I'd like us to build a benchtop luminescence plate reader for small biology labs: it counts the faint light that each well of a 96- or 384-well plate gives off. Figure on 200 a year. Parts and assembly have to stay under €4,000 each, and I can put €12,000 into tooling for the whole thing. We're a small machine shop with two fitters, so nothing that needs days of hand fitting.

Plates have the standard 127.76 × 85.48 mm footprint (some run to 128.2 × 86.0), stand 14 to 15 mm high and come without lids. Wells are at 9 or 4.5 mm pitch. People should lay the plate in and lift it out clear of the front of the machine. A bright well mustn't show up in its neighbour's count. The reader adds two reagents, 10 to 100 µl in 1 µl steps. One of them sets off a flash, so we must be counting as it lands. Reagent is dear, so don't strand much of it. Samples are kept at 37 °C, reached within half an hour in a 20 °C room. Some labs want a round filter, 12.7 mm across and 3 mm thick, in the light path.

Closed, it gets 470 mm of bench width, 480 mm of depth and 250 mm of height, and it may weigh 20 kg. It runs on 115 or 230 V and takes its orders from the lab's PC over USB. Whatever brings the plate out mustn't push harder than 50 N, because fingers get in the way. Opening it in a lit room mustn't hurt the detector. Leaking reagent must never reach the mains parts. It gets wiped and flushed with water and 70% ethanol, and lab staff must be able to replace worn reagent tubing themselves.

The designer's answer:

**Dark first**

Light this faint has to be counted photon by photon, so I need a photomultiplier close over the well, inside a box that leaks no light. The wells of a 384 plate span 103.5 × 67.5 mm, so either the detector or the plate must travel that far. Moving the detector gives a smaller box. But it needs a light seal that slides over an opening at least as large as that span, and it drags the reagent lines along. I move the plate and keep the detector, lines and seals still.

The front-to-back axis then also serves as the drawer. It travels 244 mm, and fully out the plate's rear edge stands 11 mm in front of the housing. The sideways axis travels 142 mm. Plate length plus scan is 231 mm, and with slides and screws the chamber comes to 306 mm wide inside. That leaves room beside it for the injectors within 470 mm. Behind the chamber they would also fit, but with longer lines: a 1.5 mm bore holds 1.8 µl per millimetre, so 100 mm more strands another 180 µl.

Both axes run on bought miniature rails, each with a stepper and a screw of 8 mm lead. At 200 steps a turn that is 0.04 mm a step, fine enough for wells at 4.5 mm pitch. I limit the motor current to give 90 N mm. That makes 2π × 90 / 8 = 71 N without friction, and about 35 N if half is lost.

A chamber milled from solid would start as a 22 kg billet (318 × 384 × 68 mm). I build it from flat 6061 plates instead: a 6 mm base, four 6 mm walls and a deck, sawn or milled and anodised black. The walls stand in 2 mm grooves in the base, and the deck drops 2 mm between them, so light has to turn corners at every joint. The outgoing carrier pushes a flap door down. Four springs and three pairs of magnets pull it back onto soft foam.

**Seeing one well at a time**

The nest is 128.4 × 86.2 mm, which takes the largest plate with 0.2 mm to spare. A sprung acetal pusher seats the plate in one corner. A mask lies just above: 1.45 mm over a standard 14.35 mm plate and 0.8 mm over a 15 mm one. The door's lintel passes ware up to 15.6 mm.

A 6.5 mm opening suits 96 wells. Over 384 wells it would reach 3.25 mm from centre, past the 2.25 mm boundary to the next well, so those need their own 3.2 mm opening. Its slot for the jet still reaches 2.7 mm on one side, past that boundary. Both sit in one disc, a quarter turn apart. A motor for the disc would add cost to every unit, so the user presses the dial 1 mm and turns it by hand, with the cover open. A ball seats in a conical notch at either setting.

Above the mask come a 10 mm quartz rod, the filter seat and the tube. The filter seat holds an open ring when no filter is wanted. The tube stands upright and ends 212.8 mm above the bench. Only the middle of the cover is raised to 220 mm to clear it.

A mechanical shutter would need room between well and tube. Instead, a magnet in the door works a Hall sensor that cuts the tube's supply directly, without waiting for the processor.

**Warm plate, cool tube**

Two 40 W foil heaters, on the deck and under the floor, are covered with 6 mm foam. I estimate a loss of 1.9 W/K, so 37 °C in a 20 °C room takes about 32 W. The rest is for warming up. A bimetal switch at 60 °C backs up the controller. A hot tube counts more noise, so the head sits in a removable acetal lid in the deck, and the tube stands in an ABS holder. Nylon washers keep the warm base plate 0.8 mm off the plinth.

**Two reagents**

Syringe pumps dose well, but they cost more and their seals are awkward for lab staff to change. I use roller pumps with a short silicone tube of 0.5 mm bore. One turn moves 0.196 mm² × 89.5 mm = 17.6 µl, or 0.09 µl a step. The rollers leave 1.3 mm for two walls that measure 1.6 mm together, so the tube closes. The track is part of a swinging lid: pull a pin, swing the lid, and the tube lifts out.

A second jet at the same well would shade more of it and need another slot in the mask. The flash reagent's jet leans 20° into the well being read. The other leans 10° and serves a well 9 mm behind. Priming falls into a polypropylene trough on the chamber floor while the drawer is out, and drains to a port at the back.

Pumps and valves stand outside the chamber over a 2 mm deep sump, which empties through a slot beyond the plinth's side. The waste hose runs through the plinth, so an aluminium angle sealed with silicone separates it from the supply, and weep holes let a leak out on the hose's side.

**Making 200 a year**

An injection mould for a cover 420 mm wide would, I expect, use up the tooling money by itself. A folded steel cover is cheap, but the raised hood, sloped front and vents would mean many joints to weld and dress. I have the three housing parts cast in polyurethane in simple moulds, with 2.5° of draft, and threaded inserts cast into the two large ones. Castings vary by about 0.3%, or 1.3 mm on this width, so the seam has that much play. The plinth is one folded sheet of 1.5 mm steel. Pump bodies, trough, door and bezel are milled from plastic, which suits our own machines. Rails, motors, valves, supply, hinges and tube module are bought.

Assembly runs upwards from the base plate: rails, slide and carrier, then side walls, rear wall, valves and lower shell, then the front wall with its door. The deck arrives with pumps and controller fitted. Head and detector follow, then the wired plinth from below and the cover last. Each reader is then taught its well positions, has its doses weighed and is checked for light leaks and electrical safety.

**Against the brief**

Five changes asked for below are not yet in the model that follows: drawer current, heating foils, cover switch, dial sensor and door grip. All five hold up its release.

- Size: met, 420 × 430.5 × 220 mm including hinges, within 470 × 480 × 250 mm.
- Mass: met, 16.4 kg of the 20 kg allowed.
- Plates, and access in front: met. The largest plates have 0.2 mm to spare in the nest and 0.8 mm under the mask, and come out 11 mm clear.
- Neighbour's light: to be tested with a bright well beside an empty one. Over 384 wells the bright one goes on the jet slot's side; if it shows, the slot must be shortened.
- Doses: 1 µl steps are not shown. The motor's step is 0.09 µl, but each roller displaces up to 1 µl, and nothing senses where the rollers stand. If weighed doses show this, each pump needs a sensor, so that the controller can allow for it. Accuracy over 10 to 100 µl is to be tested.
- Counting as the flash reagent lands: met by the first injector only. The second one's well must first step under the detector.
- Stranded reagent: to be measured. Each 185 mm delivery hose holds about 330 µl, each 110 mm suction hose 220 µl and each tip 14 µl, so the pumps run backwards to recover what is in the lines.
- 37 °C in half an hour: likely missed. I estimate 23 minutes for the chamber's plates alone; the stage and the samples add to that. The stage's 1.1 kJ/K on the plates' 5.1 makes it 28 minutes, and the samples lag behind. Stronger foils are needed, perhaps with a larger supply; their power must be worked out with a filled plate.
- Filter: met, with a seat 13 mm across and 3.1 mm deep. Changing it means taking off the detector and a small plate.
- Drawer force: to be tested. It is about 35 N if friction takes half, but could pass 50 N if the screw runs more freely. The current limit must drop to 60 N mm: 2π × 60 / 8 = 47 N even without friction. Whether the 24 N left if half is lost still opens the door is to be tested.
- Detector in a lit room: the supply cut is to be tested. It does not notice the head or the detector being taken off, so the reader must be switched off first. A switch that opens with the cover must cut the tube's supply too.
- Leaks: separate drains are provided, to be tested with a spill.
- Mains and USB: met, with a 100 to 240 V supply.
- Water and ethanol: to be tested on paint, tubing and seals.
- Tubing changed by lab staff: met for the pump tubes, which the rollers wear. Two knurled screws free the cover.
- Cost, tooling and fitting time: not costed. Quotes and a timed build must be set against the €4,000 and €12,000 before release. The cast housing, flat-plate chamber, hand-set dial and roller pumps serve them.

Nothing senses the dial, so a user can read with the wrong opening, and over 384 wells that counts the neighbours' light. A sensor must report the dial's setting, so that the controller refuses a wrong one. Two other weak spots stay open. Left between notches, the disc hangs 0.7 mm low and clears a 15 mm plate by only 0.1 mm, so the same sensor must hold the stage still until the ball is seated. The door has no grip, so with the power off it takes tape or a suction cup to open. It must get one.

design.py (build123d, millimetres) builds the pieces and their assembly, and ends with product, the parts list, where each made piece names the folder of its shop programs. Its other words: bodies: what moves as one, the first standing still; joins: how the copies of a body hold; joints: a tree, each at 0 in the pose drawn; stops: copies that meet at the end of a range; couples: gears, screws, belts and cables; followers: pushed along until they touch; springs: their two ends; order: each copy with the way it comes from, and how far; show: about six seconds of the product at work; bends: pressed aside as the other moves; in_place: wound, tied or threaded where it sits; yearly: how many are made in a year; spec: the ratings, loads, sizes and flows of such a product; turn: leaves its place by turning; harnesses: wires and cables with their ends, holds and runs, cut to length. Part 1 of 3:

FILE: design.py
"""Luminescence microplate reader for 96 and 384 wells, with one detector and two injectors."""
import functools
import math

from build123d import *


# Housing
WIDTH, DEPTH, HEIGHT = 420, 424, 220
SKIRT, SEAM, REVEAL, TONGUE = 54, 99, 0.6, 3
WALL, SHELL_WALL, LIP, SEAM_PLAY, DRAFT, EDGE = 4, 5, 1.8, 1.3, 2.5, 3  # the play takes 0.3% on each casting
SLOPE, BROW, SHOULDER = 21, 168, 199
STEP_Y, STEP_Z, STEP_END, LEDGE_Z = 72, 210, 186, 200
HOOD_X, NOSE_Y, CREASE_Y, HOOD_END, HOOD_LEDGE = (-167, 84), -180, -125, 194, 211
BUMP_X, BUMP_Z = (-125, -65), 217
SLOT_W, SLOT_PITCH, SLOTS, SLOTS_Y, SLOTS_Z = 3, 7, 25, -34, 202
INTAKES, INTAKE_Z, INTAKE_H = 15, 175, 32  # slots in the left side
HATCH_X, HATCH_FRONT, HATCH_FOOT, HATCH_Z, HATCH_GAP = 85.2, -202, -183.5, 131, 0.6
HATCH_SCREWS = [(100, -110), (100, 57), (185, 57)]
PRY_X, PRY_W = -40, 20
STRIP_AT, STRIP, BADGE_AT, BADGE, FILM = (-100, -193), (141, 19.5), (-116, -144.5), (70, 20), 0.25
LAMP_X, LAMP_Y, KEY_X, KEY, KEY_H, KEY_PLAY = (-51, -24.5, 2), -2, 49.5, (23.5, 12.5), 5, 0.7
LAMP_WINDOW = (68, 13)  # clear film under the strip
PANEL, PANEL_HOLES, PANEL_DROP, TACT_H, KEY_TRAVEL = (146, 18), [(-68, 0), (28, 0), (68, 0)], 10.3, 4.3, 0.25
HINGE_X, HINGE_R, HINGE_PITCH, PAD_Y, COVER_OPEN = (-120, 120), 6.5, 30, 195, 105
LATCHES, LATCH_TRAVEL, LATCH_L, LATCH_GUIDE, LATCH_CONE = [(-199, -168), (199, -168)], 5, 55, 88, 2.5
RIM, RIM_OPENING = 3.5, (381, 392)  # the lower shell's ledge, which lies on the base plate
SHELL_SCREWS = [(x, y) for x in (-197.5, 197.5) for y in (-140, 10, 150)] + [(x, 200) for x in (-170, 0, 170)]

# Plinth
PLINTH_W, PLINTH_D, PLINTH_CORNER, FOOT, SHEET = 386, 366, 3.5, 10, 1.5
FEET = [(x, y) for x in (-168, 168) for y in (-152, 152)]
SIDE_SCREW_Y, SIDE_SCREW_Z = (-123, 123, 154), 42
ANGLE, ANGLE_T, ANGLE_L, ANGLE_HOLES, ANGLE_GAUGE = 25, 5, 340, (-140, 0, 140), 17
BREAK = 0.8  # nylon washers keep the warm base plate off the plinth
PLINTH_TOP = SKIRT - BREAK
PARTITION_X, PARTITION, PARTITION_L, WEEP_HOLES = 11, 35, 360, [(55, y) for y in (-78, 160)]  # mains to its left, waste to its right
SWITCH_AT, SWITCH_CUT, SWITCH_PLATE = (-155, 29), (19.2, 13), (38, 22)
INLET_AT, USB_AT, WASTE_AT, EXHAUST_X = (-140, 33), (-11, 32), (28, 30), -74  # back panel
SUPPLY_AT, FAN_AT = (-85, -5), (-60, -130)
STUDS, BOND_AT, LUG_Z = [(-172, 50), (-172, 20)], (-152, 20), 3.7  # earth studs of the plinth and the base plate
SUPPLY_HOLES = [(SUPPLY_AT[0] + x, SUPPLY_AT[1] + y) for x in (-38.5, 38.5) for y in (-58.5, 58.5)]
FAN_HOLES = [(FAN_AT[0] + x, FAN_AT[1] + y) for x in (-25, 25) for y in (-25, 25)]

# Door
DOOR_X, BEZEL_Y, BEZEL, BEZEL_Z = 95.5, -211, (189, 58), 97
DOOR, DOOR_T, DOOR_SET, DOOR_Z, DOOR_OPEN = (178, 45.5), 6, 1.5, 77, 105
NOTCH_X, NOTCH = (-84.5, -67, 67, 84.5), 5
RECESS, RECESS_Z, GASKET_T, GASKET_W = (179, 47.5), 96.25, 2, 2  # behind the door; soft foam, 10 to 20 kPa at 25%
GASKET_ROOM = 0.75 * GASKET_T
MOUTH_W, SILL, LINTEL, MOUTH_R = 168, 83.5, 111.6, (3.5, 12)  # the lintel keeps out what is too tall for the aperture disc
BEZEL_HOLES, DOOR_STOP = [(x, 73) for x in (-76, 0, 76)] + [(x, 113.7) for x in (-81.5, 81.5)], 1.7
MAGNET, MAGNET_GAP, MAGNETS = (4, 4), 0.4, [(x, 39) for x in (-60, 0, 60)]  # they draw the door onto its gasket
SENSED, HALL, HALL_Y, HALL_SEAT = (-85.5, 34), (4, 15), 8.5, 9.5  # a further magnet in the door, and the sensor behind it
COIL_R, COIL_WIRE, COIL_TURNS, COIL_PITCH, COIL_LEG, COIL_PRELOAD = 1.95, 0.5, 6.75, 0.55, 10, 40

# Dark chamber
BASE, PLATE_T, LAP, WALL_H = (407, 410), 6, 2, 60
X0, X1, Y0, Y1 = -124, 182, -186, 186
FLOOR = SKIRT + PLATE_T
WALL_Z = FLOOR - LAP
WALL_TOP = WALL_Z + WALL_H
DECK_TOP = WALL_TOP - LAP + PLATE_T
SIDE_HOLES, FRONT_HOLES, REAR_HOLES = (-164, 10, 164), (-105, -10, 140), (-105, 29, 163)
WALL_SCREWS = [(x, y) for x in (X0 - PLATE_T / 2, X1 + PLATE_T / 2) for y in SIDE_HOLES] + [(x, Y1 + PLATE_T / 2) for x in REAR_HOLES] + [(x, Y0 - PLATE_T / 2) for x in FRONT_HOLES]
FEED_AT, GLAND_AT, GLAND_D, HOME_Y, HOME_Z, FLAG = (-140, 60), (120, 70), 12, 18, 96.5, (14, 9, 1)
SUMP_X, SUMP_Y, SCUPPER_AT, SCUPPER = (-188, -135), (-168, 10), (-198.5, -78), (24, 5)  # under pumps and valves; it drains outside the plinth
CUTOUT_AT, PROBE_AT, FOIL_T, FOAM_T, WALL_FOAM = (125, 25), (95, -78), 0.5, 6, (170, 46)
DECK_BLANKET, DECK_BAY, DECK_LEAD = ((-94, 178), (-180, 168)), ((84, 146), (0, 76)), (100, 0)
FLOOR_BLANKET, FLOOR_BAY, FLOOR_LEAD = ((-133, 162), (-178, 178)), ((-150, -55), (90, 120)), (-55, 105)
BOARD_AT, BOARD, BOARD_LIFT = (-20, 95), (170, 110), 10
BOARD_HOLES = [(x, y) for x in (-80, 80) for y in (-50, 50)]

# Stage
PARK = (105, -130)  # middle of the nest, drawer shut
TRAVERSE, DRAWER = (-137, 5), (-108, 136)
RAIL_H, RAIL_PITCH, X_RAIL, Y_RAIL, X_RAILS_AT, Y_RAIL_Y = 13, 25, 200, 290, [(8.5, -150), (8.5, 80)], -39
SLIDE_X, SLIDE_W, SLIDE_T, SLIDE_Y = 75, 30, 5, (-184, 183)
SLIDE_Z = FLOOR + RAIL_H
SLIDE_TOP = SLIDE_Z + SLIDE_T
CARRIER_Z = SLIDE_TOP + RAIL_H
LEAD, MOTOR_PITCH, PILOT = 8, 31, 22.1  # NEMA 17
BLOCK, BLOCK_PITCH, NUT_PITCH = (36, 10, 14), 27, 16
X_SCREW_Y, X_SCREW_Z, X_BLOCK = 164, SLIDE_TOP + BLOCK[2] / 2, -10
Y_SCREW_X, Y_SCREW_Z, Y_BLOCK = 46, CARRIER_Z - BLOCK[2] / 2, 85
BRACKET_Y, BRACKET_T, BRACKET_HOLES, BRACKET_SEAT = 107, 8, (-9, 9), 20
CARRIER_X, CARRIER_Y, CARRIER_T, CARRIAGE_Y, TAIL_Y, ARM_Y = (-91, 72), 53, 11, 105, 128, 110
NEST, NEST_Z, NEST_WINDOW, LEAD_IN, GRIP_W, SIDE_TROUGH = (128.4, 86.2), 5, (116, 74), 1, 40, (18, 46, 8)  # SBS nest
PLATE, PLATE_H, PLATE_R = (127.76, 85.48), 14.35, 3.18  # SBS plate
PIVOT, TRIP, PUSHER_T, PUSHER_BACK, PUSHER_OPEN = (46, 65), (64, 79), 5.8, 84, 10
PLUG_L, PUSH_SPRING = 5, dict(wire=0.4, outer=3, active_coils=20, free_length=27, fitted_length=21)
TROUGH, BASIN, SPOUT, DRAIN_D, DRAIN_DROP = (24, 100, 13), 9, (7.6, 5), 12, 12

# Read head, about the optical axis and the head's underside
HEAD_AT, HEAD_Z, HEAD_STEP, HEAD_H = (25, -78), 115.8, 21, 42  # the disc clears a plate of 15.5 by 0.3
HEAD_X, HEAD_Y, TOWER, SPIGOT_X, SPIGOT_Y = (-56, 24), (-34, 34), (48, 50), (-52, 12), (-24, 24)
HEAD_HOLES = [(x, y) for x in (-49, 17) for y in (-30, 30)]
ACCESS_X, ACCESS_Y, ACCESS_R, MOUNT_RIM, MOUNT_LAP = (-95, 25), (-52, 52), 12, 12, 4  # disc and trough come out through this opening of the deck
MOUNT_TOP = DECK_TOP + PLATE_T
MOUNT_SCREWS = [(x + math.copysign(3, x), y + math.copysign(3, y)) for x in ACCESS_X for y in ACCESS_Y]
MOUNT_PINS = [(x + math.copysign(8, x), 0) for x in ACCESS_X]
RING_D, RING_BORE, RING_H, RING_SEAT, ROD_D, ROD_L = 12.7, 9, 3, 3.1, 10, 27  # the ring has the size of a half-inch filter
ROD_SEAT = RING_SEAT + 0.2 + ROD_L
RETAINER, RETAINER_HOLES, ADAPTER, ADAPTER_LIFT, ADAPTER_HOLES = (30, 20, 3), [(10, 5), (-10, -5)], (47, 27, 14), 1, [(19, -7), (-19, 7)]
TUBE_D, TUBE_L, TUBE_SEAT, SHIELD_D, SHIELD_T, SHIELD_L = 22, 50, 5, 23, 0.4, 42
DIAL_X, DISC_R, DISC_T, DISC_RAMP, APERTURES, MASK_T, DIAL_PRESS, DIAL_TURN = -42, 50, 4, 2, (6.5, 3.2), 0.8, 1, 90
INDEX_R, BALL_D, BALL_PROUD, GROOVE_DEPTH = 28, 4, 1.7, 1  # between its notches the disc hangs 0.7 low, and still clears a plate of 15
KNOB_D, KNOB_H, KNOB_BORE, KNOB_SEAT, KNOB_SCREW_Z = 20, 19, 6.05, (10, 9.5), 14.5
DIAL_SPRING = dict(wire=0.8, outer=9, active_coils=4, free_length=15, fitted_length=DIAL_PRESS + KNOB_SEAT[1])
TIP_D, TIP_BORE, TIP_L, TIP_POINT, HUB, FITTING_L, FITTING_HEAD = 1.6, 0.5, 70, 0.35, (5.1, 1.65, 3), 13, 14
TIPS, TIP_Z, WELL_PITCH = [(-2.8, 20), (10.8, -10)], 0.5, 9  # y and lean of each end: the jets meet the floors of the well that is read and the one before it
TIP_ROOMS, JET_SLOT = (11, 6.5), (2, 2.7)  # the ends stand free; the slot stops short of the next 384 well
GUIDE_D, GUIDE_TOP, PORT_FLOOR, PORT_FACE, PORT_SEAT = 1.7, 15, 32.5, 41, 8  # along the tip, from its end
LAMP_BOARD, LAMP_Z, LAMP_DROP, LAMP_HOLES, LAMP_POCKET, GREY_GLASS = (36, 20), 26, 4, (-13, 13), 4.5, (8, 2)

# Injectors
PUMPS = [(-160, -135), (-160, -21)]
PUMP_X, PUMP_H, PUMP_FLOOR, PUMP_COLLAR, PUMP_SPIGOT, PUMP_SEAT = (-23, 30), 22, 2, 4.5, 1.8, 8.5
HOSE_D, HOSE_BORE, HOSE_Z, HOSE_END = 3.2, 1.6, 15, 42
PUMP_TUBE, PUMP_BORE = 2.1, 0.5  # 17.6 microlitres a turn; a roller displaces under 1
ROLLER_D, ROLLER_AT, ROTOR_Z, ROTOR_H, ROTOR_D, ROTOR_BORE = 9, 9.5, 5, 7, 29, 5.05
TRACK = ROLLER_AT + ROLLER_D / 2 + 1.3  # the rollers close the tube to 0.8 of its two walls
HOSE_R = TRACK - PUMP_TUBE / 2
LID_Z, LID_H, LID_ROOF, LID_LUG, LID_SEAT, LID_OPEN = ROTOR_Z + ROTOR_H, 15.5, 5, 5.5, 1.8, 150
LID_PIVOT, PUMP_W, PLUNGER_AT, PLUNGER_TRAVEL = (0, TRACK + LID_LUG), 2 * (TRACK + 2 * LID_LUG), (-9.5, -20), 4
PORT_X, PORT_Z, PORT_PITCH, VALVE_X, VALVE_Y = -195, 78, 17, -144, (-95, -61)
PORT_Y = [y + side * PORT_PITCH / 2 for y in VALVE_Y for side in (-1, 1)]
VALVE_PITCH, VALVE_SCREW_Z = 18, 109
VALVE_SCREWS = [(y + side * VALVE_PITCH / 2, VALVE_SCREW_Z) for y in VALVE_Y for side in (-1, 1)]

LOW, HIGH = (Align.CENTER, Align.CENTER, Align.MIN), (Align.CENTER, Align.CENTER, Align.MAX)
PITCH = {2.5: 0.45, 3: 0.5, 4: 0.7, 5: 0.8, 6: 1, 8: 1, 12: 1.5}
UNF_D, UNF = 6.35, 0.907  # 1/4-28
PIVOT_BORE, PIN_BORE, TIGHT = 4.1, 3.05, 0.04  # on a shoulder screw; for a knurled pin; a press fit
CUT = Mode.SUBTRACT
X, Y, Z = Vector(1, 0, 0), Vector(0, 1, 0), Vector(0, 0, 1)


def tan(degrees):
    return math.tan(math.radians(degrees))


def lean(z):
    """How far the drafted sides stand in from the seam."""
    return abs(z - SEAM) * tan(DRAFT)


def facing(x, y, z, way, across=None):
    return Plane(origin=(x, y, z), x_dir=across, z_dir=way).location


def square(pitch, x=0, y=0):
    return [(x + u * pitch / 2, y + v * pitch / 2) for u in (-1, 1) for v in (-1, 1)]


def block(x, y, z, mode=Mode.ADD):
    with Locations((sum(x) / 2, sum(y) / 2, sum(z) / 2)):
        Box(abs(x[1] - x[0]), abs(y[1] - y[0]), abs(z[1] - z[0]), mode=mode)


def patch(x, y, radius, mode=Mode.ADD):
    with Locations((sum(x) / 2, sum(y) / 2)):
        RectangleRounded(x[1] - x[0], y[1] - y[0], radius, mode=mode)


def bore(d, depth):
    Cylinder(d / 2, depth, align=HIGH, mode=CUT)


def tapped(d, depth):
    """A blind thread over its deeper core hole."""
    bore(d, depth)
    bore(d - PITCH[d], depth + 2 * PITCH[d])


def sunk(d, depth):
    """A clearance hole for an ISO 10642 head."""
    Cone(d / 2, 1.12 * d, 0.62 * d, align=HIGH, mode=CUT)
    bore(d + 0.4, depth)


def turned(*outline):
    with BuildPart() as piece:
        with BuildSketch(Plane.XZ):
            Polygon(*outline, align=None)
        revolve(axis=Axis.Z)
    return piece.part


def sleeve(outer, inner, length):
    return turned((inner / 2, 0), (outer / 2, 0), (outer / 2, length), (inner / 2, length))


def rail_holes(length):
    count = (length - 10) // RAIL_PITCH + 1
    return [(k - (count - 1) / 2) * RAIL_PITCH for k in range(count)]


BROW_Y = lean(BROW) - DEPTH / 2
SLOPE_UP = Vector(0, -tan(SLOPE), 1).normalized()
ON_PANEL = facing(*STRIP_AT, BROW + (STRIP_AT[1] - BROW_Y) * tan(SLOPE), SLOPE_UP, X)
ON_BADGE = facing(*BADGE_AT, HEIGHT + (BADGE_AT[1] - CREASE_Y) * tan(SLOPE), SLOPE_UP, X)
ON_HEAD = Pos(*HEAD_AT, HEAD_Z)
ON_CARRIER = Pos(*PARK, CARRIER_Z)
ON_DOOR = Pos(DOOR_X, BEZEL_Y + DOOR_SET + DOOR_T / 2, DOOR_Z)
ON_SWITCH = facing(SWITCH_AT[0], -PLINTH_D / 2, SWITCH_AT[1], -Y, X)
ON_HINGES = [facing(x, DEPTH / 2 - HINGE_R, SEAM, Y, Z) for x in HINGE_X]
ON_PUMPS = [Pos(*at, DECK_TOP) for at in PUMPS]
ON_MOUNT = Pos(*HEAD_AT, DECK_TOP)
ON_TIPS = [Pos(0, y, TIP_Z) * Rot(angle, 0, 0) for y, angle in TIPS]
ON_LAMPS = facing(HEAD_X[1], 0, LAMP_Z, X, Y)
ON_X_MOTOR = facing(X0 - PLATE_T, X_SCREW_Y, X_SCREW_Z, X, Z * -1)
ON_Y_MOTOR = facing(SLIDE_X + Y_SCREW_X, BRACKET_Y + BRACKET_T, Y_SCREW_Z, -Y, Z * -1)
ON_X_BLOCK = Pos(SLIDE_X + X_BLOCK, X_SCREW_Y, X_SCREW_Z) * Rot(0, 0, 90)
ON_Y_BLOCK = Pos(SLIDE_X + Y_SCREW_X, PARK[1] + Y_BLOCK, Y_SCREW_Z) * Rot(0, 180, 0)
ON_ANGLES = [Rot(0, 0, turn) * Pos(PLINTH_W / 2 - SHEET, 0, PLINTH_TOP) for turn in (0, 180)]
ON_PARTITION = Pos(PARTITION_X, 0, FOOT + SHEET) * Rot(0, 180, 0)
ON_HALL = facing(-BEZEL[0] / 2, HALL_Y, SENSED[1], -X)
ON_DECK_LEAD, ON_FLOOR_LEAD = Pos(DECK_LEAD), facing(*FLOOR_LEAD, 0, -Z, -Y)
HINGE_SCREWS = [hinge * Pos(u, v) for u in (-HINGE_PITCH / 2, HINGE_PITCH / 2) for hinge in ON_HINGES for v in (-HINGE_PITCH / 2, HINGE_PITCH / 2)]
ON_STUDS = [*[Pos(*at, FOOT + SHEET) for at in STUDS], facing(*BOND_AT, SKIRT, -Z, X)]
ON_LATCHES = [facing(*at, SEAM + TONGUE + LATCH_CONE, -Z) for at in LATCHES]
PANEL_SCREWS = [ON_PANEL * facing(*at, -PANEL_DROP, -Z) for at in PANEL_HOLES]
ROLLERS = [Rot(0, 0, turn) * Pos(ROLLER_AT, 0, ROTOR_Z + ROTOR_H) for turn in (0, 120, 240)]
CARRIAGE_AT, NUT_X = (SLIDE_X - PARK[0], CARRIAGE_Y), SLIDE_X + Y_SCREW_X - PARK[0]
BLOCK_SCREWS = [(NUT_X + side * BLOCK_PITCH / 2, Y_BLOCK) for side in (-1, 1)]
SEATED = [(p - n) / 2 for p, n in zip(PLATE, NEST)]  # the plate, pushed to the front left


# Housing

def tier(outline, rounds, left, right, inset):
    """One tier of the cover: its side view between two drafted sides, or the room inside it."""
    with BuildPart() as body:
        with BuildSketch(Plane.YZ) as view:
            Polygon(*outline, align=None)
            if inset:
                offset(amount=-inset, kind=Kind.INTERSECTION)
            else:
                for corner, radius in rounds:
                    fillet(view.vertices().sort_by_distance(outline[corner])[0], radius)
        extrude(amount=WIDTH, both=True)
        low, high = SEAM - 20, HEIGHT + 20
        with BuildSketch(Plane.XZ):
            Polygon(*[(x + side * ((z - SEAM) * tan(DRAFT) + inset), z) for x, side, z in ((left, 1, low), (right, -1, low), (right, -1, high), (left, 1, high))], align=None)
        extrude(amount=DEPTH, both=True, mode=Mode.INTERSECT)
        if not inset:
            sides = body.faces().sort_by(Axis.X)
            fillet([e for side in (sides[0], sides[-1]) for e in side.edges().sort_by(Axis.Z)[1:]], EDGE)
    return body.part


@functools.cache
def shoulders(inset=0):
    foot = DEPTH / 2 + lean(SEAM - 20)
    outline = [(-foot, SEAM - 20), (foot, SEAM - 20), (DEPTH / 2 - lean(LEDGE_Z), LEDGE_Z), (STEP_END + 0.5, LEDGE_Z), (STEP_END, STEP_Z),
               (STEP_Y + 0.5, STEP_Z), (STEP_Y, SHOULDER), (BROW_Y + (SHOULDER - BROW) / tan(SLOPE), SHOULDER), (BROW_Y, BROW)]
    return tier(outline, [(2, 3.5), (4, 3.5), (5, 3.5), (7, 6), (8, 6)], -WIDTH / 2, WIDTH / 2, inset)


@functools.cache
def hood(inset=0):
    back = DEPTH / 2 - lean(HOOD_LEDGE) - 1
    outline = [(NOSE_Y - 2, 150), (back + 1, 150), (back, HOOD_LEDGE), (HOOD_END + 0.5, HOOD_LEDGE), (HOOD_END, HEIGHT), (CREASE_Y, HEIGHT), (NOSE_Y, HEIGHT + (NOSE_Y - CREASE_Y) * tan(SLOPE))]
    return tier(outline, [(2, 3.5), (4, 3.5), (5, 6), (6, 5)], HOOD_X[0] - lean(SHOULDER), HOOD_X[1] + lean(SHOULDER), inset)


def hatch_room(grow):
    with BuildPart() as room:
        with BuildSketch(Plane.YZ.offset(HATCH_X - grow)):
            Polygon((HATCH_FOOT, HATCH_Z), (STEP_Y - 0.3, HATCH_Z), (STEP_Y - 0.3, 250), (HATCH_FRONT, 250), (HATCH_FRONT, BROW + 4), align=None)
            if grow:
                offset(amount=grow, kind=Kind.INTERSECTION)
        extrude(amount=WIDTH / 2)
    return room.part


def seam_ring(outer, inner, height):
    with BuildPart() as ring:
        with BuildSketch(Plane.XY.offset(SEAM)):
            RectangleRounded(WIDTH - 2 * outer, DEPTH - 2 * outer, 1.5)
            Rectangle(WIDTH - 2 * inner, DEPTH - 2 * inner, mode=CUT)
        extrude(amount=height)
    return ring.part


def openings(hinge_screws):
    """What both shells give up at the seam: the bezel's window and the hinges' seats."""
    block((DOOR_X - BEZEL[0] / 2 - 0.5, DOOR_X + BEZEL[0] / 2 + 0.5), (-DEPTH, BEZEL_Y + 10), (BEZEL_Z - BEZEL[1] / 2 - 0.5, BEZEL_Z + BEZEL[1] / 2 + 0.5), CUT)
    with Locations(*ON_HINGES):
        Box(52, 52, 10, align=LOW, mode=CUT)
    with Locations(*hinge_screws):
        bore(6, 8)


def make_cover():
    with BuildPart() as cover:
        add(shoulders())
        add(hood())
        with BuildPart(mode=Mode.PRIVATE) as bump:
            block(BUMP_X, (HOOD_END - 4, DEPTH / 2 - lean(HOOD_LEDGE) - 1.5), (HOOD_LEDGE - 3.5, BUMP_Z))
            fillet(bump.edges().group_by(Axis.Z)[-1], 1.5)
        add(bump.part)
        add([shoulders(WALL), hood(WALL)], mode=CUT)
        with BuildPart():  # ribs for the inserts of the hinges and the captive screws
            for x in HINGE_X:
                block((x - 31, x + 31), (PAD_Y, DEPTH), (SEAM, LEDGE_Z - 1))
            for x, y in LATCHES:
                block((x - math.copysign(6, x), 2 * x), (y - 6, y + 6), (SEAM + TONGUE, HEIGHT))
            add(shoulders(1), mode=Mode.INTERSECT)
        split(bisect_by=Plane.XY.offset(SEAM + REVEAL))
        add(hatch_room(0), mode=CUT)
        add((shoulders(WALL) - shoulders(2 * WALL)) & (hatch_room(WALL) - hatch_room(-2 * WALL)))  # the hatch lies on this ledge
        with Locations(*[(*at, SHOULDER - WALL) for at in HATCH_SCREWS]):
            Cylinder(8, 9, align=HIGH)
            bore(8.5, 6)
            bore(3.4, 9)
        with Locations(*ON_LATCHES):
            bore(5, 8)
            Cone(2.5, 4.5, LATCH_CONE, align=LOW, mode=CUT)  # leads the screw in
        add(seam_ring(LIP, SHELL_WALL + SEAM_PLAY, TONGUE), mode=CUT)  # the cover rests on the lower shell's tongue
        openings(HINGE_SCREWS[4:])
        block((PRY_X - PRY_W / 2, PRY_X + PRY_W / 2), (-DEPTH, 2 - DEPTH / 2), (SEAM, SEAM + 1.5), CUT)
        with BuildSketch(Plane.YZ.offset(HOOD_X[1] - WALL - 1)):
            with Locations((SLOTS_Y, SLOTS_Z)), GridLocations(SLOT_PITCH, 1, SLOTS, 1):
                Rectangle(SLOT_W, 20, align=(Align.CENTER, Align.MIN))
        extrude(amount=WALL + 2, mode=CUT)
        with BuildSketch(Plane.YZ.offset(-WIDTH / 2)):
            with Locations((0, INTAKE_Z)), GridLocations(SLOT_PITCH, 1, INTAKES, 1):
                Rectangle(SLOT_W, INTAKE_H)
        extrude(amount=3 * WALL, mode=CUT)
        with BuildSketch(ON_PANEL):
            RectangleRounded(STRIP[0] + 0.6, STRIP[1] + 0.6, 1.8)
        with BuildSketch(ON_BADGE):
            RectangleRounded(BADGE[0] + 0.6, BADGE[1] + 0.6, 1.8)
        extrude(amount=-FILM, mode=CUT)
        with BuildSketch(ON_PANEL * Pos(LAMP_X[1], LAMP_Y)):
            RectangleRounded(LAMP_WINDOW[0] + 0.6, LAMP_WINDOW[1] + 0.6, 1.8)
        extrude(amount=-2 * FILM, mode=CUT)
        with BuildSketch(ON_PANEL):
            panel_windows((6, 7), Mode.ADD)
        extrude(amount=-WALL, mode=CUT)
        with BuildSketch(ON_PANEL * Pos(0, -1, -PANEL_DROP)):  # the board's bosses stand upright, to leave the mould
            with Locations(*PANEL_HOLES):
                Circle(4.5)
        extrude(amount=PANEL_DROP - 2, dir=Z)
        with Locations(*PANEL_SCREWS):
            bore(2.3, 7.2)
    return cover.part


def make_hatch():
    with BuildPart() as hatch:
        add(shoulders())
        add(shoulders(WALL), mode=CUT)
        add(hatch_room(-HATCH_GAP), mode=Mode.INTERSECT)
        with Locations(*[facing(*at, SHOULDER - WALL - 6, -Z) for at in HATCH_SCREWS]):
            Cylinder(3.75, 7, align=HIGH)
            bore(2.3, 7.5)
    return hatch.part


def make_lower_shell():
    with BuildPart() as shell:
        with BuildSketch(Plane.XY.offset(SEAM)):
            Rectangle(WIDTH, DEPTH)
        extrude(amount=SKIRT - SEAM, taper=DRAFT)
        fillet(shell.edges().sort_by(Axis.Z)[:-4], EDGE)
        with BuildSketch(Plane.XY.offset(SEAM)):
            Rectangle(WIDTH - 2 * SHELL_WALL, DEPTH - 2 * SHELL_WALL)
        extrude(amount=FLOOR - SEAM, taper=DRAFT, mode=CUT)
        with Locations((0, 0, FLOOR)):
            Box(BASE[0] + 2 * SEAM_PLAY, BASE[1] + 2 * SEAM_PLAY, PLATE_T, align=HIGH, mode=CUT)
        add(seam_ring(LIP + SEAM_PLAY, SHELL_WALL, TONGUE))
        with BuildSketch(Plane.XY.offset(FLOOR)):
            Rectangle(WIDTH - 2 * WALL, DEPTH - 2 * WALL)
            RectangleRounded(*RIM_OPENING, 1, mode=CUT)
        extrude(amount=RIM)
        for x in HINGE_X:
            block((x - 31, x + 31), (PAD_Y, DEPTH / 2 - 2.5), (FLOOR, SEAM))
        with Locations(*[(*at, FLOOR + RIM) for at in SHELL_SCREWS]):
            bore(5.5, RIM)
        for x, y in LATCHES:  # these bosses guide the captive screws
            block((x - math.copysign(6, x), x + math.copysign(8, x)), (y - 6, y + 6), (FLOOR, LATCH_GUIDE))
            with Locations((x, y, LATCH_GUIDE)):
                bore(4.8, LATCH_GUIDE - FLOOR)
        block((2.5 - WIDTH / 2, PORT_X + WALL), (PORT_Y[0] - 14, PORT_Y[-1] + 14), (FLOOR, PORT_Z + 14))  # bay for the inlets
        block((-WIDTH, PORT_X), (PORT_Y[0] - 10, PORT_Y[-1] + 10), (PORT_Z - 10, PORT_Z + 10), CUT)
        with Locations(*[facing(PORT_X, y, PORT_Z, -X) for y in PORT_Y]):
            bore(5.3, WALL)
        openings(HINGE_SCREWS[:4])
    return shell.part


def panel_windows(lamp, mode):
    with Locations(*[(x, LAMP_Y) for x in LAMP_X]):
        RectangleRounded(*lamp, 0.5, mode=mode)
    with Locations((KEY_X, 0)):
        RectangleRounded(KEY[0] + 0.6, KEY[1] + 0.6, 1.3, mode=mode)


def make_control_strip():
    with BuildPart() as strip:
        with BuildSketch():
            RectangleRounded(*STRIP, 1.5)
            panel_windows((2, 6), CUT)
        extrude(amount=FILM)
    return strip.part


def make_lamp_window():
    with BuildPart() as window:
        with BuildSketch():
            RectangleRounded(*LAMP_WINDOW, 1.5)
        extrude(amount=FILM)
    return window.part


def make_badge():
    with BuildPart() as badge:
        with BuildSketch():
            RectangleRounded(*BADGE, 1.5)
        extrude(amount=FILM)
    return badge.part


def make_switch_plate():
    with BuildPart() as plate:
        with BuildSketch():
            RectangleRounded(*SWITCH_PLATE, 1)
            Rectangle(20.5, 14, mode=CUT)
        extrude(amount=FILM)
    return plate.part


def make_key():
    with BuildPart() as key:
        with BuildSketch():
            RectangleRounded(*KEY, 1)
        extrude(amount=KEY_H)
        with BuildSketch():
            RectangleRounded(KEY[0] + 3, KEY[1] + 3, 2)
        extrude(amount=WALL + TACT_H + KEY_PLAY - PANEL_DROP)
    return key.part


def make_key_seal():
    with BuildPart() as seal:
        with BuildSketch():
            RectangleRounded(KEY[0] + 3, KEY[1] + 3, 2)
            RectangleRounded(*KEY, 1, mode=CUT)
        extrude(amount=1)
    return seal.part


def bare_board(size, holes, d):
    with BuildPart() as board:
        with BuildSketch():
            Rectangle(*size)
            with Locations(*holes):
                Circle(d / 2, mode=CUT)
        extrude(amount=1.6)
    return board.part


def make_panel_board():
    return bare_board(PANEL, PANEL_HOLES, 3.2)


def make_controller_board():
    return bare_board(BOARD, BOARD_HOLES, 3.2)


def make_lamp_board():
    return bare_board(LAMP_BOARD, [(x, -LAMP_DROP) for x in LAMP_HOLES], 2.7)


# Plinth

def make_plinth():
    """A tray whose front and back cover the ends of its sides."""
    high, corner = PLINTH_TOP - FOOT, PLINTH_CORNER
    with BuildPart() as plinth:
        for plane, span, length in ((Plane.XZ, PLINTH_W, PLINTH_D), (Plane.YZ, PLINTH_D, PLINTH_W)):
            with BuildSketch(plane):
                with Locations((0, high)):
                    RectangleRounded(span, 2 * high, 2 * SHEET)
                    RectangleRounded(span - 2 * SHEET, 2 * high - 2 * SHEET, SHEET, mode=CUT)
                split(bisect_by=Plane.XZ.offset(-high), keep=Keep.TOP)
            extrude(amount=length / 2 - corner, both=True)
        for side in (-1, 1):
            block((-PLINTH_W / 2, PLINTH_W / 2), (side * PLINTH_D / 2, side * (PLINTH_D / 2 - SHEET)), (corner + 1, high))
            block((side * PLINTH_W / 2, side * (PLINTH_W / 2 - SHEET)), (2 - PLINTH_D / 2, PLINTH_D / 2 - 2), (corner + 1, high))
        with BuildSketch():
            for places, d in ((FEET, 5.4), (SUPPLY_HOLES + FAN_HOLES, 3.4), (STUDS, 4), ([(PARTITION_X + ANGLE_GAUGE, y) for y in ANGLE_HOLES], 4.5), (WEEP_HOLES, 8)):
                with Locations(*places):
                    Circle(d / 2)
            for k in range(-4, 5):  # the fan's guard
                with Locations((FAN_AT[0], FAN_AT[1] + 6 * k)):
                    SlotOverall(2 * round(math.sqrt(28 ** 2 - (6 * k) ** 2)), 4)
        extrude(amount=SHEET, mode=CUT)
        with Locations(Pos(0, 0, -FOOT) * ON_SWITCH):
            Box(*SWITCH_CUT, SHEET, align=HIGH, mode=CUT)
        with BuildSketch(Plane.XZ.offset(-PLINTH_D / 2)):
            with Locations((0, -FOOT)):
                with Locations(INLET_AT):
                    Rectangle(32, 27.5)  # IEC 60320 C14 with fuse
                with Locations(USB_AT):
                    Rectangle(13, 12)  # USB-B
                    with GridLocations(27, 1, 2, 1):
                        Circle(1.7)
                with Locations(WASTE_AT):
                    Circle(4.25)
                with Locations((EXHAUST_X, 35)), GridLocations(7, 1, 11, 1):
                    SlotOverall(28, 4, rotation=90)
        extrude(amount=SHEET, mode=CUT)
        with Locations(*[Pos(0, 0, -FOOT) * angle * facing(SHEET, y, SIDE_SCREW_Z - PLINTH_TOP, X) for angle in ON_ANGLES for y in SIDE_SCREW_Y]):
            bore(4.5, SHEET)
    return plinth.part


def angle_bar(leg, length, d):
    with BuildPart() as angle:
        block((-leg, 0), (-length / 2, length / 2), (-ANGLE_T, 0))
        block((-ANGLE_T, 0), (-length / 2, length / 2), (-leg, 0))
        with Locations(*[(-ANGLE_GAUGE, y) for y in ANGLE_HOLES]):
            bore(d, ANGLE_T)
    return angle.part


def make_side_angle():
    with BuildPart() as angle:
        add(angle_bar(ANGLE, ANGLE_L, 4.5))
        with Locations(*[facing(0, y, SIDE_SCREW_Z - PLINTH_TOP, X) for y in SIDE_SCREW_Y]):
            bore(4, ANGLE_T)
    return angle.part


def make_partition():
    return angle_bar(PARTITION, PARTITION_L, 4)  # a bead of silicone seals its foot and ends; not drawn


# Dark chamber

def make_base_plate():
    with BuildPart() as base:
        with BuildSketch(Plane.XY.offset(SKIRT)):
            RectangleRounded(*BASE, 3)
            m3 = [(x + k, y) for x, y in X_RAILS_AT for k in rail_holes(X_RAIL)]
            m4 = SHELL_SCREWS + [tuple((angle * Pos(-ANGLE_GAUGE, y)).position)[:2] for angle in ON_ANGLES for y in ANGLE_HOLES]
            for places, d in ((m3, 3), (m4 + [BOND_AT], 4), (LATCHES, 5.5), ([HEAD_AT], DRAIN_D), ([FEED_AT], GLAND_D)):
                with Locations(*places):
                    Circle(d / 2, mode=CUT)
            with Locations(SCUPPER_AT):
                SlotOverall(*SCUPPER, rotation=90, mode=CUT)
        extrude(amount=PLATE_T)
        with BuildSketch(Plane.XY.offset(FLOOR)):  # the walls stand in this groove, against stray light
            patch((X0 - PLATE_T - 0.2, X1 + PLATE_T + 0.2), (Y0 - PLATE_T - 0.2, Y1 + PLATE_T + 0.2), 2.5)
            patch((X0 + 0.2, X1 - 0.2), (Y0 + 0.2, Y1 - 0.2), 1, CUT)
            for y in (Y0 - PLATE_T / 2, Y1 + PLATE_T / 2):
                with Locations(((X0 + X1) / 2, y)):
                    SlotCenterToCenter(X1 - X0 + 2 * PLATE_T, PLATE_T + 0.4)
        extrude(amount=-LAP, mode=CUT)
        with BuildSketch(Plane.XY.offset(FLOOR)):  # the sump, in which screw holes stand on islands, and the trough's seat
            patch(SUMP_X, SUMP_Y, 6)
            with Locations(SCUPPER_AT):
                patch((-3, 20), (-15, 15), 3)
            with Locations(*m4[len(SHELL_SCREWS):]):
                Circle(5, mode=CUT)
            with Locations(HEAD_AT):
                RectangleRounded(TROUGH[0] + 0.6, TROUGH[1] + 0.6, 3.3)
        extrude(amount=-LAP, mode=CUT)
        with Locations(*[facing(*at, SKIRT, -Z) for at in WALL_SCREWS]):
            sunk(3, PLATE_T)
    return base.part


def wall(ends, holes, lapped):
    """A wall along x, with its inner face on y = 0 and its outer one toward -y."""
    with BuildPart() as bar:
        block(ends, (-PLATE_T, 0), (WALL_Z, WALL_TOP))
        for x in lapped:
            block(x, (-LAP, 0), (WALL_Z, WALL_TOP), CUT)
        with Locations(*[facing(x, -PLATE_T / 2, z, way) for x in holes for z, way in ((WALL_TOP, Z), (WALL_Z, -Z))]):
            tapped(3, 7)
    return bar.part


def end_wall(holes):
    return wall((X0 - PLATE_T, X1 + PLATE_T), holes, [(X0 - PLATE_T, X0 + 0.2), (X1 - 0.2, X1 + PLATE_T)])


def make_right_wall():
    return wall((Y0 - LAP + 0.2, Y1 + LAP - 0.2), SIDE_HOLES, [])


def make_left_wall():
    with BuildPart() as left:
        add(make_right_wall())
        with BuildSketch(Plane.XZ):
            for places, d in (([(X_SCREW_Y, X_SCREW_Z)], PILOT), (square(MOTOR_PITCH, X_SCREW_Y, X_SCREW_Z), 3.4), ([GLAND_AT], GLAND_D), ([(HOME_Y, HOME_Z)], 8), (VALVE_SCREWS, 3)):
                with Locations(*places):
                    Circle(d / 2)
        extrude(amount=PLATE_T, mode=CUT)
    return left.part


def make_rear_wall():
    return end_wall(REAR_HOLES)


def mouth(grow=0):
    """The drawer's way out, about the middle of the door's hinge line."""
    with BuildSketch() as opening:
        with Locations((0, (SILL + LINTEL) / 2 - DOOR_Z)):
            Rectangle(MOUTH_W + 2 * grow, LINTEL - SILL + 2 * grow)
        for level, radius in zip((0, -1), MOUTH_R):
            fillet(opening.vertices().group_by(Axis.Y)[level], radius + grow)
    return opening.sketch


def access(grow=0):
    """The deck's opening, about the optical axis."""
    with BuildSketch() as opening:
        patch((ACCESS_X[0] - grow, ACCESS_X[1] + grow), (ACCESS_Y[0] - grow, ACCESS_Y[1] + grow), ACCESS_R + grow if grow < MOUNT_RIM else 8)
    return opening.sketch


def make_front_wall():
    with BuildPart() as front:
        add(end_wall(FRONT_HOLES))
        with BuildSketch(Plane.XZ):
            add(Pos(DOOR_X, DOOR_Z) * mouth())
        extrude(amount=PLATE_T, mode=CUT)
        with Locations(*[facing(DOOR_X + x, 0, z, Y) for x, z in BEZEL_HOLES]):
            sunk(3, PLATE_T)
    return front.part


def make_deck():
    with BuildPart() as deck:
        with BuildSketch(Plane.XY.offset(WALL_TOP)) as plan:
            with Locations(((X0 + X1) / 2, 0)):
                Rectangle(X1 - X0 + 2 * PLATE_T, Y1 - Y0 + 2 * PLATE_T)
            with Locations(*[(x + 5, y) for x, y in PUMPS]):  # the pumps stand on two tabs
                Rectangle(58, PUMP_W)
            fillet([v for v in plan.vertices() if v.X < X0 and abs(v.Y) < Y1], 5.5)
        extrude(amount=DECK_TOP - WALL_TOP)
        with BuildSketch(Plane.XY.offset(WALL_TOP)):  # drops between the walls, against stray light
            patch((X0 + 0.2, X1 - 0.2), (Y0 + 0.2, Y1 - 0.2), 1)
        extrude(amount=-LAP)
        with BuildSketch(Plane.XY.offset(DECK_TOP)):
            add(Pos(HEAD_AT) * access())
            for places, d in ((MOUNT_SCREWS, 4), (MOUNT_PINS, PIN_BORE)):
                with Locations(HEAD_AT), Locations(*places):
                    Circle(d / 2)
            m3 = [(BOARD_AT[0] + x, BOARD_AT[1] + y) for x, y in BOARD_HOLES] + [(CUTOUT_AT[0] + x, CUTOUT_AT[1]) for x in (-12, 12)]
            for places, d in ((m3, 3), ([PROBE_AT], 4), (PUMPS, PILOT), ([at for pump in PUMPS for at in square(MOTOR_PITCH, *pump)[:2]], 3.4)):
                with Locations(*places):
                    Circle(d / 2)
        extrude(amount=-PLATE_T, mode=CUT)
        with Locations(*[(*at, DECK_TOP) for at in WALL_SCREWS + [at for pump in PUMPS for at in square(MOTOR_PITCH, *pump)[2:]]]):
            sunk(3, PLATE_T)
    return deck.part


def deck_blanket(thickness):
    with BuildPart() as sheet:
        with BuildSketch():
            patch(*DECK_BLANKET, 5)
            patch(*DECK_BAY, 5, CUT)
            add(Pos(HEAD_AT) * access(MOUNT_RIM + 1), mode=CUT)
            with Locations(PROBE_AT, *[(BOARD_AT[0] + x, BOARD_AT[1] + y) for x, y in BOARD_HOLES[2:]]):
                Circle(7, mode=CUT)
        extrude(amount=thickness)
    return sheet.part


def floor_blanket(thickness):
    with BuildPart() as sheet:
        with BuildSketch():
            patch(*FLOOR_BLANKET, 5)
            patch(*FLOOR_BAY, 5, CUT)
            with Locations(HEAD_AT):
                Circle(9, mode=CUT)
        extrude(amount=-thickness)
    return sheet.part


def make_deck_insulation():
    return deck_blanket(FOAM_T)


def make_floor_insulation():
    return floor_blanket(FOAM_T)


def make_wall_insulation():
    with BuildPart() as foam:
        with BuildSketch():
            RectangleRounded(*WALL_FOAM, 3)
        extrude(amount=FOAM_T)
    return foam.part


# Door; the bezel, gasket and springs are drawn about the middle of its hinge line

RECESS_Y, MAGNET_Y = DOOR_T / 2 + GASKET_ROOM, DOOR_T / 2 + MAGNET_GAP
BEZEL_FACE, BEZEL_BACK = -DOOR_SET - DOOR_T / 2, Y0 - PLATE_T - ON_DOOR.position.Y
COIL_L = COIL_TURNS * COIL_PITCH


def make_bezel():
    with BuildPart() as bezel:
        with BuildSketch(Plane.XZ.offset(-BEZEL_FACE)):
            with Locations((0, BEZEL_Z - DOOR_Z)):
                RectangleRounded(*BEZEL, 1.5)
            add(mouth(), mode=CUT)
        extrude(amount=BEZEL_FACE - BEZEL_BACK)
        with BuildSketch(Plane.XZ.offset(-BEZEL_BACK)):  # room for the gasket on the front wall, and for the deck's edge
            add(mouth(GASKET_W + 0.2))
            with Locations((0, WALL_TOP - 0.5 - DOOR_Z)):
                Rectangle(*BEZEL, align=(Align.CENTER, Align.MIN))
        extrude(amount=GASKET_ROOM, mode=CUT)
        with BuildSketch(Plane.XZ.offset(-BEZEL_FACE)):
            with Locations((0, RECESS_Z - DOOR_Z)):
                RectangleRounded(*RECESS, 2.1)
        extrude(amount=BEZEL_FACE - DOOR_T / 2, mode=CUT)
        with BuildSketch(Plane.XZ.offset(-BEZEL_FACE)):  # leaves a ledge at the top, which stops the door
            with Locations((0, RECESS_Z - DOOR_Z - DOOR_STOP / 2)):
                RectangleRounded(RECESS[0], RECESS[1] - DOOR_STOP, 2.1)
        extrude(amount=BEZEL_FACE - RECESS_Y, mode=CUT)
        with Locations(*[facing(x, MAGNET_Y, z, -Y) for x, z in MAGNETS]):
            bore(MAGNET[0] + 0.1, MAGNET[1])
        with Locations(ON_HALL):
            bore(HALL[0] + 0.1, HALL_SEAT)
        with Locations(*[facing(side * BEZEL[0] / 2, 0, 0, X * side) for side in (-1, 1)]):
            bore(PIN_BORE, 6)
        with Locations(*[facing(x - COIL_L / 2, RECESS_Y, COIL_R, -Y) for x in NOTCH_X]):
            bore(1, 7)
        with Locations(*[facing(x, BEZEL_BACK, z - DOOR_Z, Y) for x, z in BEZEL_HOLES]):
            tapped(3, 7)
    return bezel.part


def make_door_gasket():
    with BuildPart() as gasket:
        with BuildSketch(Plane.XZ.offset(-RECESS_Y)):
            add(mouth(GASKET_W))
            add(mouth(), mode=CUT)
        extrude(amount=GASKET_T)
    return gasket.part


def make_door():
    with BuildPart() as door:
        with BuildSketch(Plane.XZ):
            patch((-DOOR[0] / 2, DOOR[0] / 2), (-DOOR_T / 2, DOOR[1] - DOOR_T / 2), 1.8)
            for x in NOTCH_X:
                patch((x - NOTCH / 2, x + NOTCH / 2), (-DOOR_T, 3), 1.1, CUT)
        extrude(amount=DOOR_T / 2, both=True)
        with Locations(*[facing(side * DOOR[0] / 2, 0, 0, X * side) for side in (-1, 1)]):
            bore(3.1, 31)
        with Locations(*[facing(x + COIL_L / 2, COIL_R, 2, -Z) for x in NOTCH_X]):
            bore(1, 9)
        with Locations(*[facing(x, DOOR_T / 2, z, Y) for x, z in (*MAGNETS, SENSED)]):
            bore(MAGNET[0] + 0.1, MAGNET[1])
    return door.part


def make_door_spring():
    """Opening the door winds it tighter. Its coils are drawn as a plain ring"""
    with BuildPart() as spring:
        with Locations(facing(-(COIL_L + COIL_WIRE) / 2 - 0.02, 0, 0, X)):
            add(sleeve(2 * COIL_R + COIL_WIRE + 0.04, 2 * COIL_R - COIL_WIRE - 0.04, COIL_L + COIL_WIRE + 0.04))
        with Locations(facing(-COIL_L / 2, 0, COIL_R, Y), facing(COIL_L / 2, COIL_R, 0, Z)):
            Cylinder(COIL_WIRE / 2, COIL_LEG, align=LOW)
    return spring.part


# Stage

SLIDE_RAIL_HOLES = [(0, Y_RAIL_Y + y) for y in rail_holes(Y_RAIL)]
SLIDE_FIXINGS = [at for _, y in X_RAILS_AT for at in square(20, 0, y)]
SLIDE_BRACKET = [(x, BRACKET_Y + BRACKET_T / 2) for x in BRACKET_HOLES]
SLIDE_UPRIGHTS = [(X_BLOCK, X_SCREW_Y + side * BLOCK_PITCH / 2) for side in (-1, 1)]


def make_cross_slide():
    with BuildPart() as slide:
        block((-SLIDE_W / 2, SLIDE_W / 2), SLIDE_Y, (-SLIDE_T, 0))
        with Locations(*SLIDE_RAIL_HOLES, *SLIDE_BRACKET):
            bore(3, SLIDE_T)
        with Locations(*SLIDE_FIXINGS, *SLIDE_UPRIGHTS):
            bore(3.4, SLIDE_T)
    return slide.part


def make_motor_bracket():
    axis = (Y_SCREW_X, Y_SCREW_Z - SLIDE_TOP)
    with BuildPart() as bracket:
        with BuildSketch(Plane.XZ) as view:
            Polygon((-SLIDE_W / 2, 0), (19, 0), (19, axis[1] - 21), (axis[0] + 21, axis[1] - 21), (axis[0] + 21, axis[1] + 21), (-SLIDE_W / 2, axis[1] + 21), align=None)
            fillet(view.vertices(), 3.5)
            for places, d in (([axis], PILOT), ([(0, HOME_Z - SLIDE_TOP)], 8)):
                with Locations(*places):
                    Circle(d / 2, mode=CUT)
        extrude(amount=-BRACKET_T)
        with Locations(*[facing(x, 0, z, -Y) for x, z in square(MOTOR_PITCH, *axis)]):
            bore(6, 3.5)
            bore(3.4, BRACKET_T)
        with Locations(*[(x, BRACKET_T / 2, BRACKET_SEAT) for x in BRACKET_HOLES]):  # tightened from above, once the carrier has lined the screw up with its rail
            Cylinder(3, 10, align=LOW, mode=CUT)
            bore(3.4, BRACKET_SEAT)
    return bracket.part


def make_home_flag():
    with BuildPart() as flag:
        with BuildSketch():
            RectangleRounded(*FLAG[:2], 1)
        extrude(amount=FLAG[2])
    return flag.part


def make_nut_block():
    with BuildPart() as nut_block:
        Box(*BLOCK)
        with Locations(facing(0, BLOCK[1] / 2, 0, Y, X)):
            bore(10.6, BLOCK[1])
            with GridLocations(NUT_PITCH, 1, 2, 1):
                bore(3, BLOCK[1])
        with Locations(facing(0, 0, -BLOCK[2] / 2, -Z, X)), GridLocations(BLOCK_PITCH, 1, 2, 1):
            tapped(3, 6)
    return nut_block.part


def make_carrier():
    left, right, neck = *CARRIER_X, CARRIAGE_AT[0] - 16
    with BuildPart() as carrier:
        with BuildSketch() as plan:
            Polygon((left, -CARRIER_Y), (right, -CARRIER_Y), (right, ARM_Y), (36, ARM_Y), (36, TAIL_Y), (neck, TAIL_Y), (neck, CARRIER_Y), (left, CARRIER_Y), align=None)
            fillet(plan.vertices(), 3.5)
            RectangleRounded(*NEST_WINDOW, 5.5, mode=CUT)
            with Locations((NUT_X, Y_BLOCK + 8)):  # for the flange of the screw's nut
                SlotOverall(28, 7, mode=CUT)
            with Locations((TRIP[0] - 1, TRIP[1] + 1)):
                SlotOverall(9, 7, rotation=90, mode=CUT)
        extrude(amount=CARRIER_T)
        with BuildSketch(Plane.XY.offset(CARRIER_T)):
            Rectangle(*NEST)
        extrude(amount=NEST_Z - CARRIER_T, mode=CUT)
        chamfer(carrier.faces().sort_by(Axis.Z)[-1].inner_wires().sort_by(SortBy.LENGTH)[-1].edges(), LEAD_IN)
        with BuildSketch(Plane.XY.offset(CARRIER_T)):
            with GridLocations(NEST[0] - 2, NEST[1] - 2, 2, 2):
                Circle(3.5)
            patch((-GRIP_W / 2, GRIP_W / 2), (-CARRIER_Y - 10, CARRIER_Y + 8), 3.5)  # room for fingers or a gripper
            patch((PIVOT[0] - 10, right + 10), (32, PUSHER_BACK + 4), 3.5)
        extrude(amount=NEST_Z - CARRIER_T, mode=CUT)
        with BuildSketch(Plane.XY.offset(CARRIER_T)):  # side troughs
            with Locations((left + 13, 0)), GridLocations(1, 50, 1, 2):
                RectangleRounded(*SIDE_TROUGH[:2], 3.5)
        extrude(amount=-SIDE_TROUGH[2], mode=CUT)
        with Locations(*[(*at, CARRIER_T) for at in square(20, *CARRIAGE_AT) + BLOCK_SCREWS]):
            bore(6, 6)
            bore(3.4, CARRIER_T)
        with Locations((*PIVOT, NEST_Z)):
            bore(3, NEST_Z)
        with Locations((-54, 48.5, CARRIER_T)):  # marks well A1
            bore(2.5, 1)
        with Locations(facing(TRIP[0], ARM_Y, NEST_Z + 2.5, Y)):
            bore(4, PLUG_L + 2)
            bore(3.3, ARM_Y - PUSHER_BACK)
    return carrier.part


def make_pusher():
    """A bell crank: its slanted face bears on the plate's corner, and its pin meets the front wall."""
    corner = Vector(*[p / 2 + s - PLATE_R for p, s in zip(PLATE, SEATED)]) - Vector(*PIVOT)
    out, along = Vector(1, 1).normalized(), Vector(1, -1).normalized()
    face, pin = corner.dot(out) + PLATE_R, Vector(*TRIP) - Vector(*PIVOT)
    nose, back = [along * 31 + out * v for v in (face, face + 5)], PUSHER_BACK - PIVOT[1]
    with BuildPart() as pusher:
        with BuildSketch() as plan:
            Polygon(*[(p.X, p.Y) for p in (along * -6 + out * face, *nose, along * 12 + out * (face + 7))], (pin.X + 5, 8), (pin.X + 5, back), (pin.X - 8, back), align=None)
            fillet(plan.vertices().sort_by_distance(along * 12)[0], 3.5)
            Circle(PIVOT_BORE / 2, mode=CUT)
            with Locations(pin):
                Circle(PIN_BORE / 2, mode=CUT)
        extrude(amount=PUSHER_T)
    return pusher.part


def make_trough():
    """It stands in a seat of the floor with its spout in the drain, and lifts out."""
    with BuildPart() as trough:
        with BuildSketch():
            RectangleRounded(*TROUGH[:2], 3)
        extrude(amount=TROUGH[2])
        Cylinder(SPOUT[0] / 2, SPOUT[1], align=HIGH)
        with BuildSketch(Plane.XY.offset(TROUGH[2])):
            RectangleRounded(TROUGH[0] - 4, TROUGH[1] - 8, 5)
        extrude(amount=-BASIN, mode=CUT)
        with Locations((0, 0, TROUGH[2])):
            bore(4.5, TROUGH[2] + SPOUT[1])
    return trough.part


# Read head

INDEX = [Vector(DIAL_X, 0) + Vector(INDEX_R, 0).rotate(Axis.Z, turn * DIAL_TURN / 2) for turn in (-1, 0, 1)]
NOTCH_R = BALL_PROUD - GROOVE_DEPTH + (math.sqrt(2) - 1) * BALL_D / 2  # the ball seats as the disc meets the head


def make_head_mount():
    """A plastic lid in the deck: it keeps the heat from the detector, and lifts out with the head."""
    with BuildPart() as mount:
        extrude(access(MOUNT_RIM), amount=PLATE_T)
        extrude(access(4.2), amount=GASKET_ROOM, mode=CUT)
        extrude(access(-0.4), amount=MOUNT_LAP, both=True)
        with BuildSketch():
            patch((SPIGOT_X[0] - 0.1, SPIGOT_X[1] + 0.1), (SPIGOT_Y[0] - 0.1, SPIGOT_Y[1] + 0.1), 6.1)
            for places, d in ((HEAD_HOLES, 3), (MOUNT_SCREWS, 4.5), (MOUNT_PINS[1:], PIN_BORE)):
                with Locations(*places):
                    Circle(d / 2)
            with Locations(MOUNT_PINS[0]):
                SlotOverall(4, PIN_BORE)
        extrude(amount=PLATE_T, both=True, mode=CUT)
    return mount.part


def make_mount_gasket():
    with BuildPart() as gasket:
        with BuildSketch():
            add(access(3.4))
            add(access(0.4), mode=CUT)
        extrude(amount=GASKET_T)
    return gasket.part

def make_head():
    shoulder = MOUNT_TOP - HEAD_Z
    with BuildPart() as head:
        with BuildSketch():
            patch(SPIGOT_X, SPIGOT_Y, 6)
        extrude(amount=shoulder)
        with BuildSketch(Plane.XY.offset(shoulder)):
            patch(HEAD_X, HEAD_Y, 3)
        extrude(amount=HEAD_STEP - shoulder)
        with BuildSketch(Plane.XY.offset(HEAD_STEP)):
            RectangleRounded(*TOWER, 3)
        extrude(amount=HEAD_H - HEAD_STEP)
        with Locations((0, 0, HEAD_STEP)):
            with Locations((DIAL_X, 0)):
                bore(KNOB_BORE, HEAD_STEP)
            with Locations(*HEAD_HOLES):
                bore(3.4, HEAD_STEP)
        with Locations((0, 0, HEAD_H)):
            bore(RING_BORE, HEAD_H)
            bore(ROD_D + 0.2, ROD_SEAT)
            with Locations(*RETAINER_HOLES, *ADAPTER_HOLES):
                tapped(3, 6)
        with BuildSketch(Plane.XY.offset(HEAD_H)):  # the filter's seat, with a notch for tweezers at each side
            Circle(RING_D / 2 + 0.15)
            SlotOverall(20, 4.5, rotation=-30)
        extrude(amount=-RING_SEAT, mode=CUT)
        with BuildSketch():  # the dial's ball runs in this groove between its two conical notches
            SlotArc(ThreePointArc(*INDEX, mode=Mode.PRIVATE), BALL_D + 0.1)
        extrude(amount=GROOVE_DEPTH, mode=CUT)
        with Locations(*[facing(p.X, p.Y, GROOVE_DEPTH, -Z) for p in INDEX[::2]]):
            Cone(0.75, NOTCH_R, NOTCH_R - 0.75, align=HIGH, mode=CUT)
            bore(1.5, 2.5)
        for y, d in zip((0, TIPS[1][0]), TIP_ROOMS):
            with Locations(facing(0, y, 0, -Z)):
                bore(d, 4)
        with Locations(*[tip * Pos(0, 0, PORT_FACE) for tip in ON_TIPS]):  # 1/4-28 flat-bottom ports
            Cylinder(PORT_SEAT / 2, 15, align=LOW, mode=CUT)
            bore(UNF_D, 7.1)
            bore(5.45, PORT_FACE - PORT_FLOOR)
            bore(3, PORT_FACE - GUIDE_TOP)
            bore(GUIDE_D, PORT_FACE)
        with Locations(ON_LAMPS):
            bore(GREY_GLASS[0] + 3.2, 1.2)  # for an O-ring 8 x 1.5 under the board
            bore(GREY_GLASS[0] + 0.2, LAMP_POCKET)
            bore(2, HEAD_X[1] - 4)
            with Locations(*[(x, 0) for x in LAMP_HOLES]):
                tapped(2.5, 5.5)
    return head.part


def make_aperture_disc():
    with BuildPart() as disc:
        Cylinder(DISC_R, DISC_T, align=HIGH)
        chamfer(disc.edges().sort_by(Axis.Z)[0], DISC_RAMP)
        bore(6 - TIGHT, DISC_T)
        with Locations(INDEX[0] - Vector(DIAL_X, 0)):
            bore(BALL_D - TIGHT, BALL_D - BALL_PROUD)
        for turn, d in zip((0, -DIAL_TURN), APERTURES):
            place = Rot(0, 0, turn) * Pos(-DIAL_X, 0)
            with Locations(place):
                bore(TIP_ROOMS[0], DISC_T - MASK_T)
                with Locations((0, TIPS[1][0])):
                    bore(TIP_ROOMS[1], DISC_T)
            with BuildSketch(place):
                Circle(d / 2)
                with Locations((0, -JET_SLOT[1] / 2)):
                    SlotOverall(*JET_SLOT[::-1], rotation=90)
            extrude(amount=-DISC_T, mode=CUT)
    return disc.part


def make_dial_knob():
    with BuildPart() as knob:
        add(sleeve(KNOB_D, KNOB_BORE, KNOB_H))
        chamfer(knob.faces().sort_by(Axis.Z)[-1].outer_wire().edges(), 1)
        Cylinder(KNOB_SEAT[0] / 2, KNOB_SEAT[1], align=LOW, mode=CUT)
        for turn, d in zip((0, -DIAL_TURN), (3.5, 2)):  # large circle for 96 wells, small one for 384
            with Locations(Rot(0, 0, turn) * Pos(6, 0, KNOB_H)):
                bore(d, 0.5)
        with Locations(facing(-KNOB_D / 2, 0, KNOB_SCREW_Z, -X)):
            bore(3, KNOB_D / 2)
    return knob.part
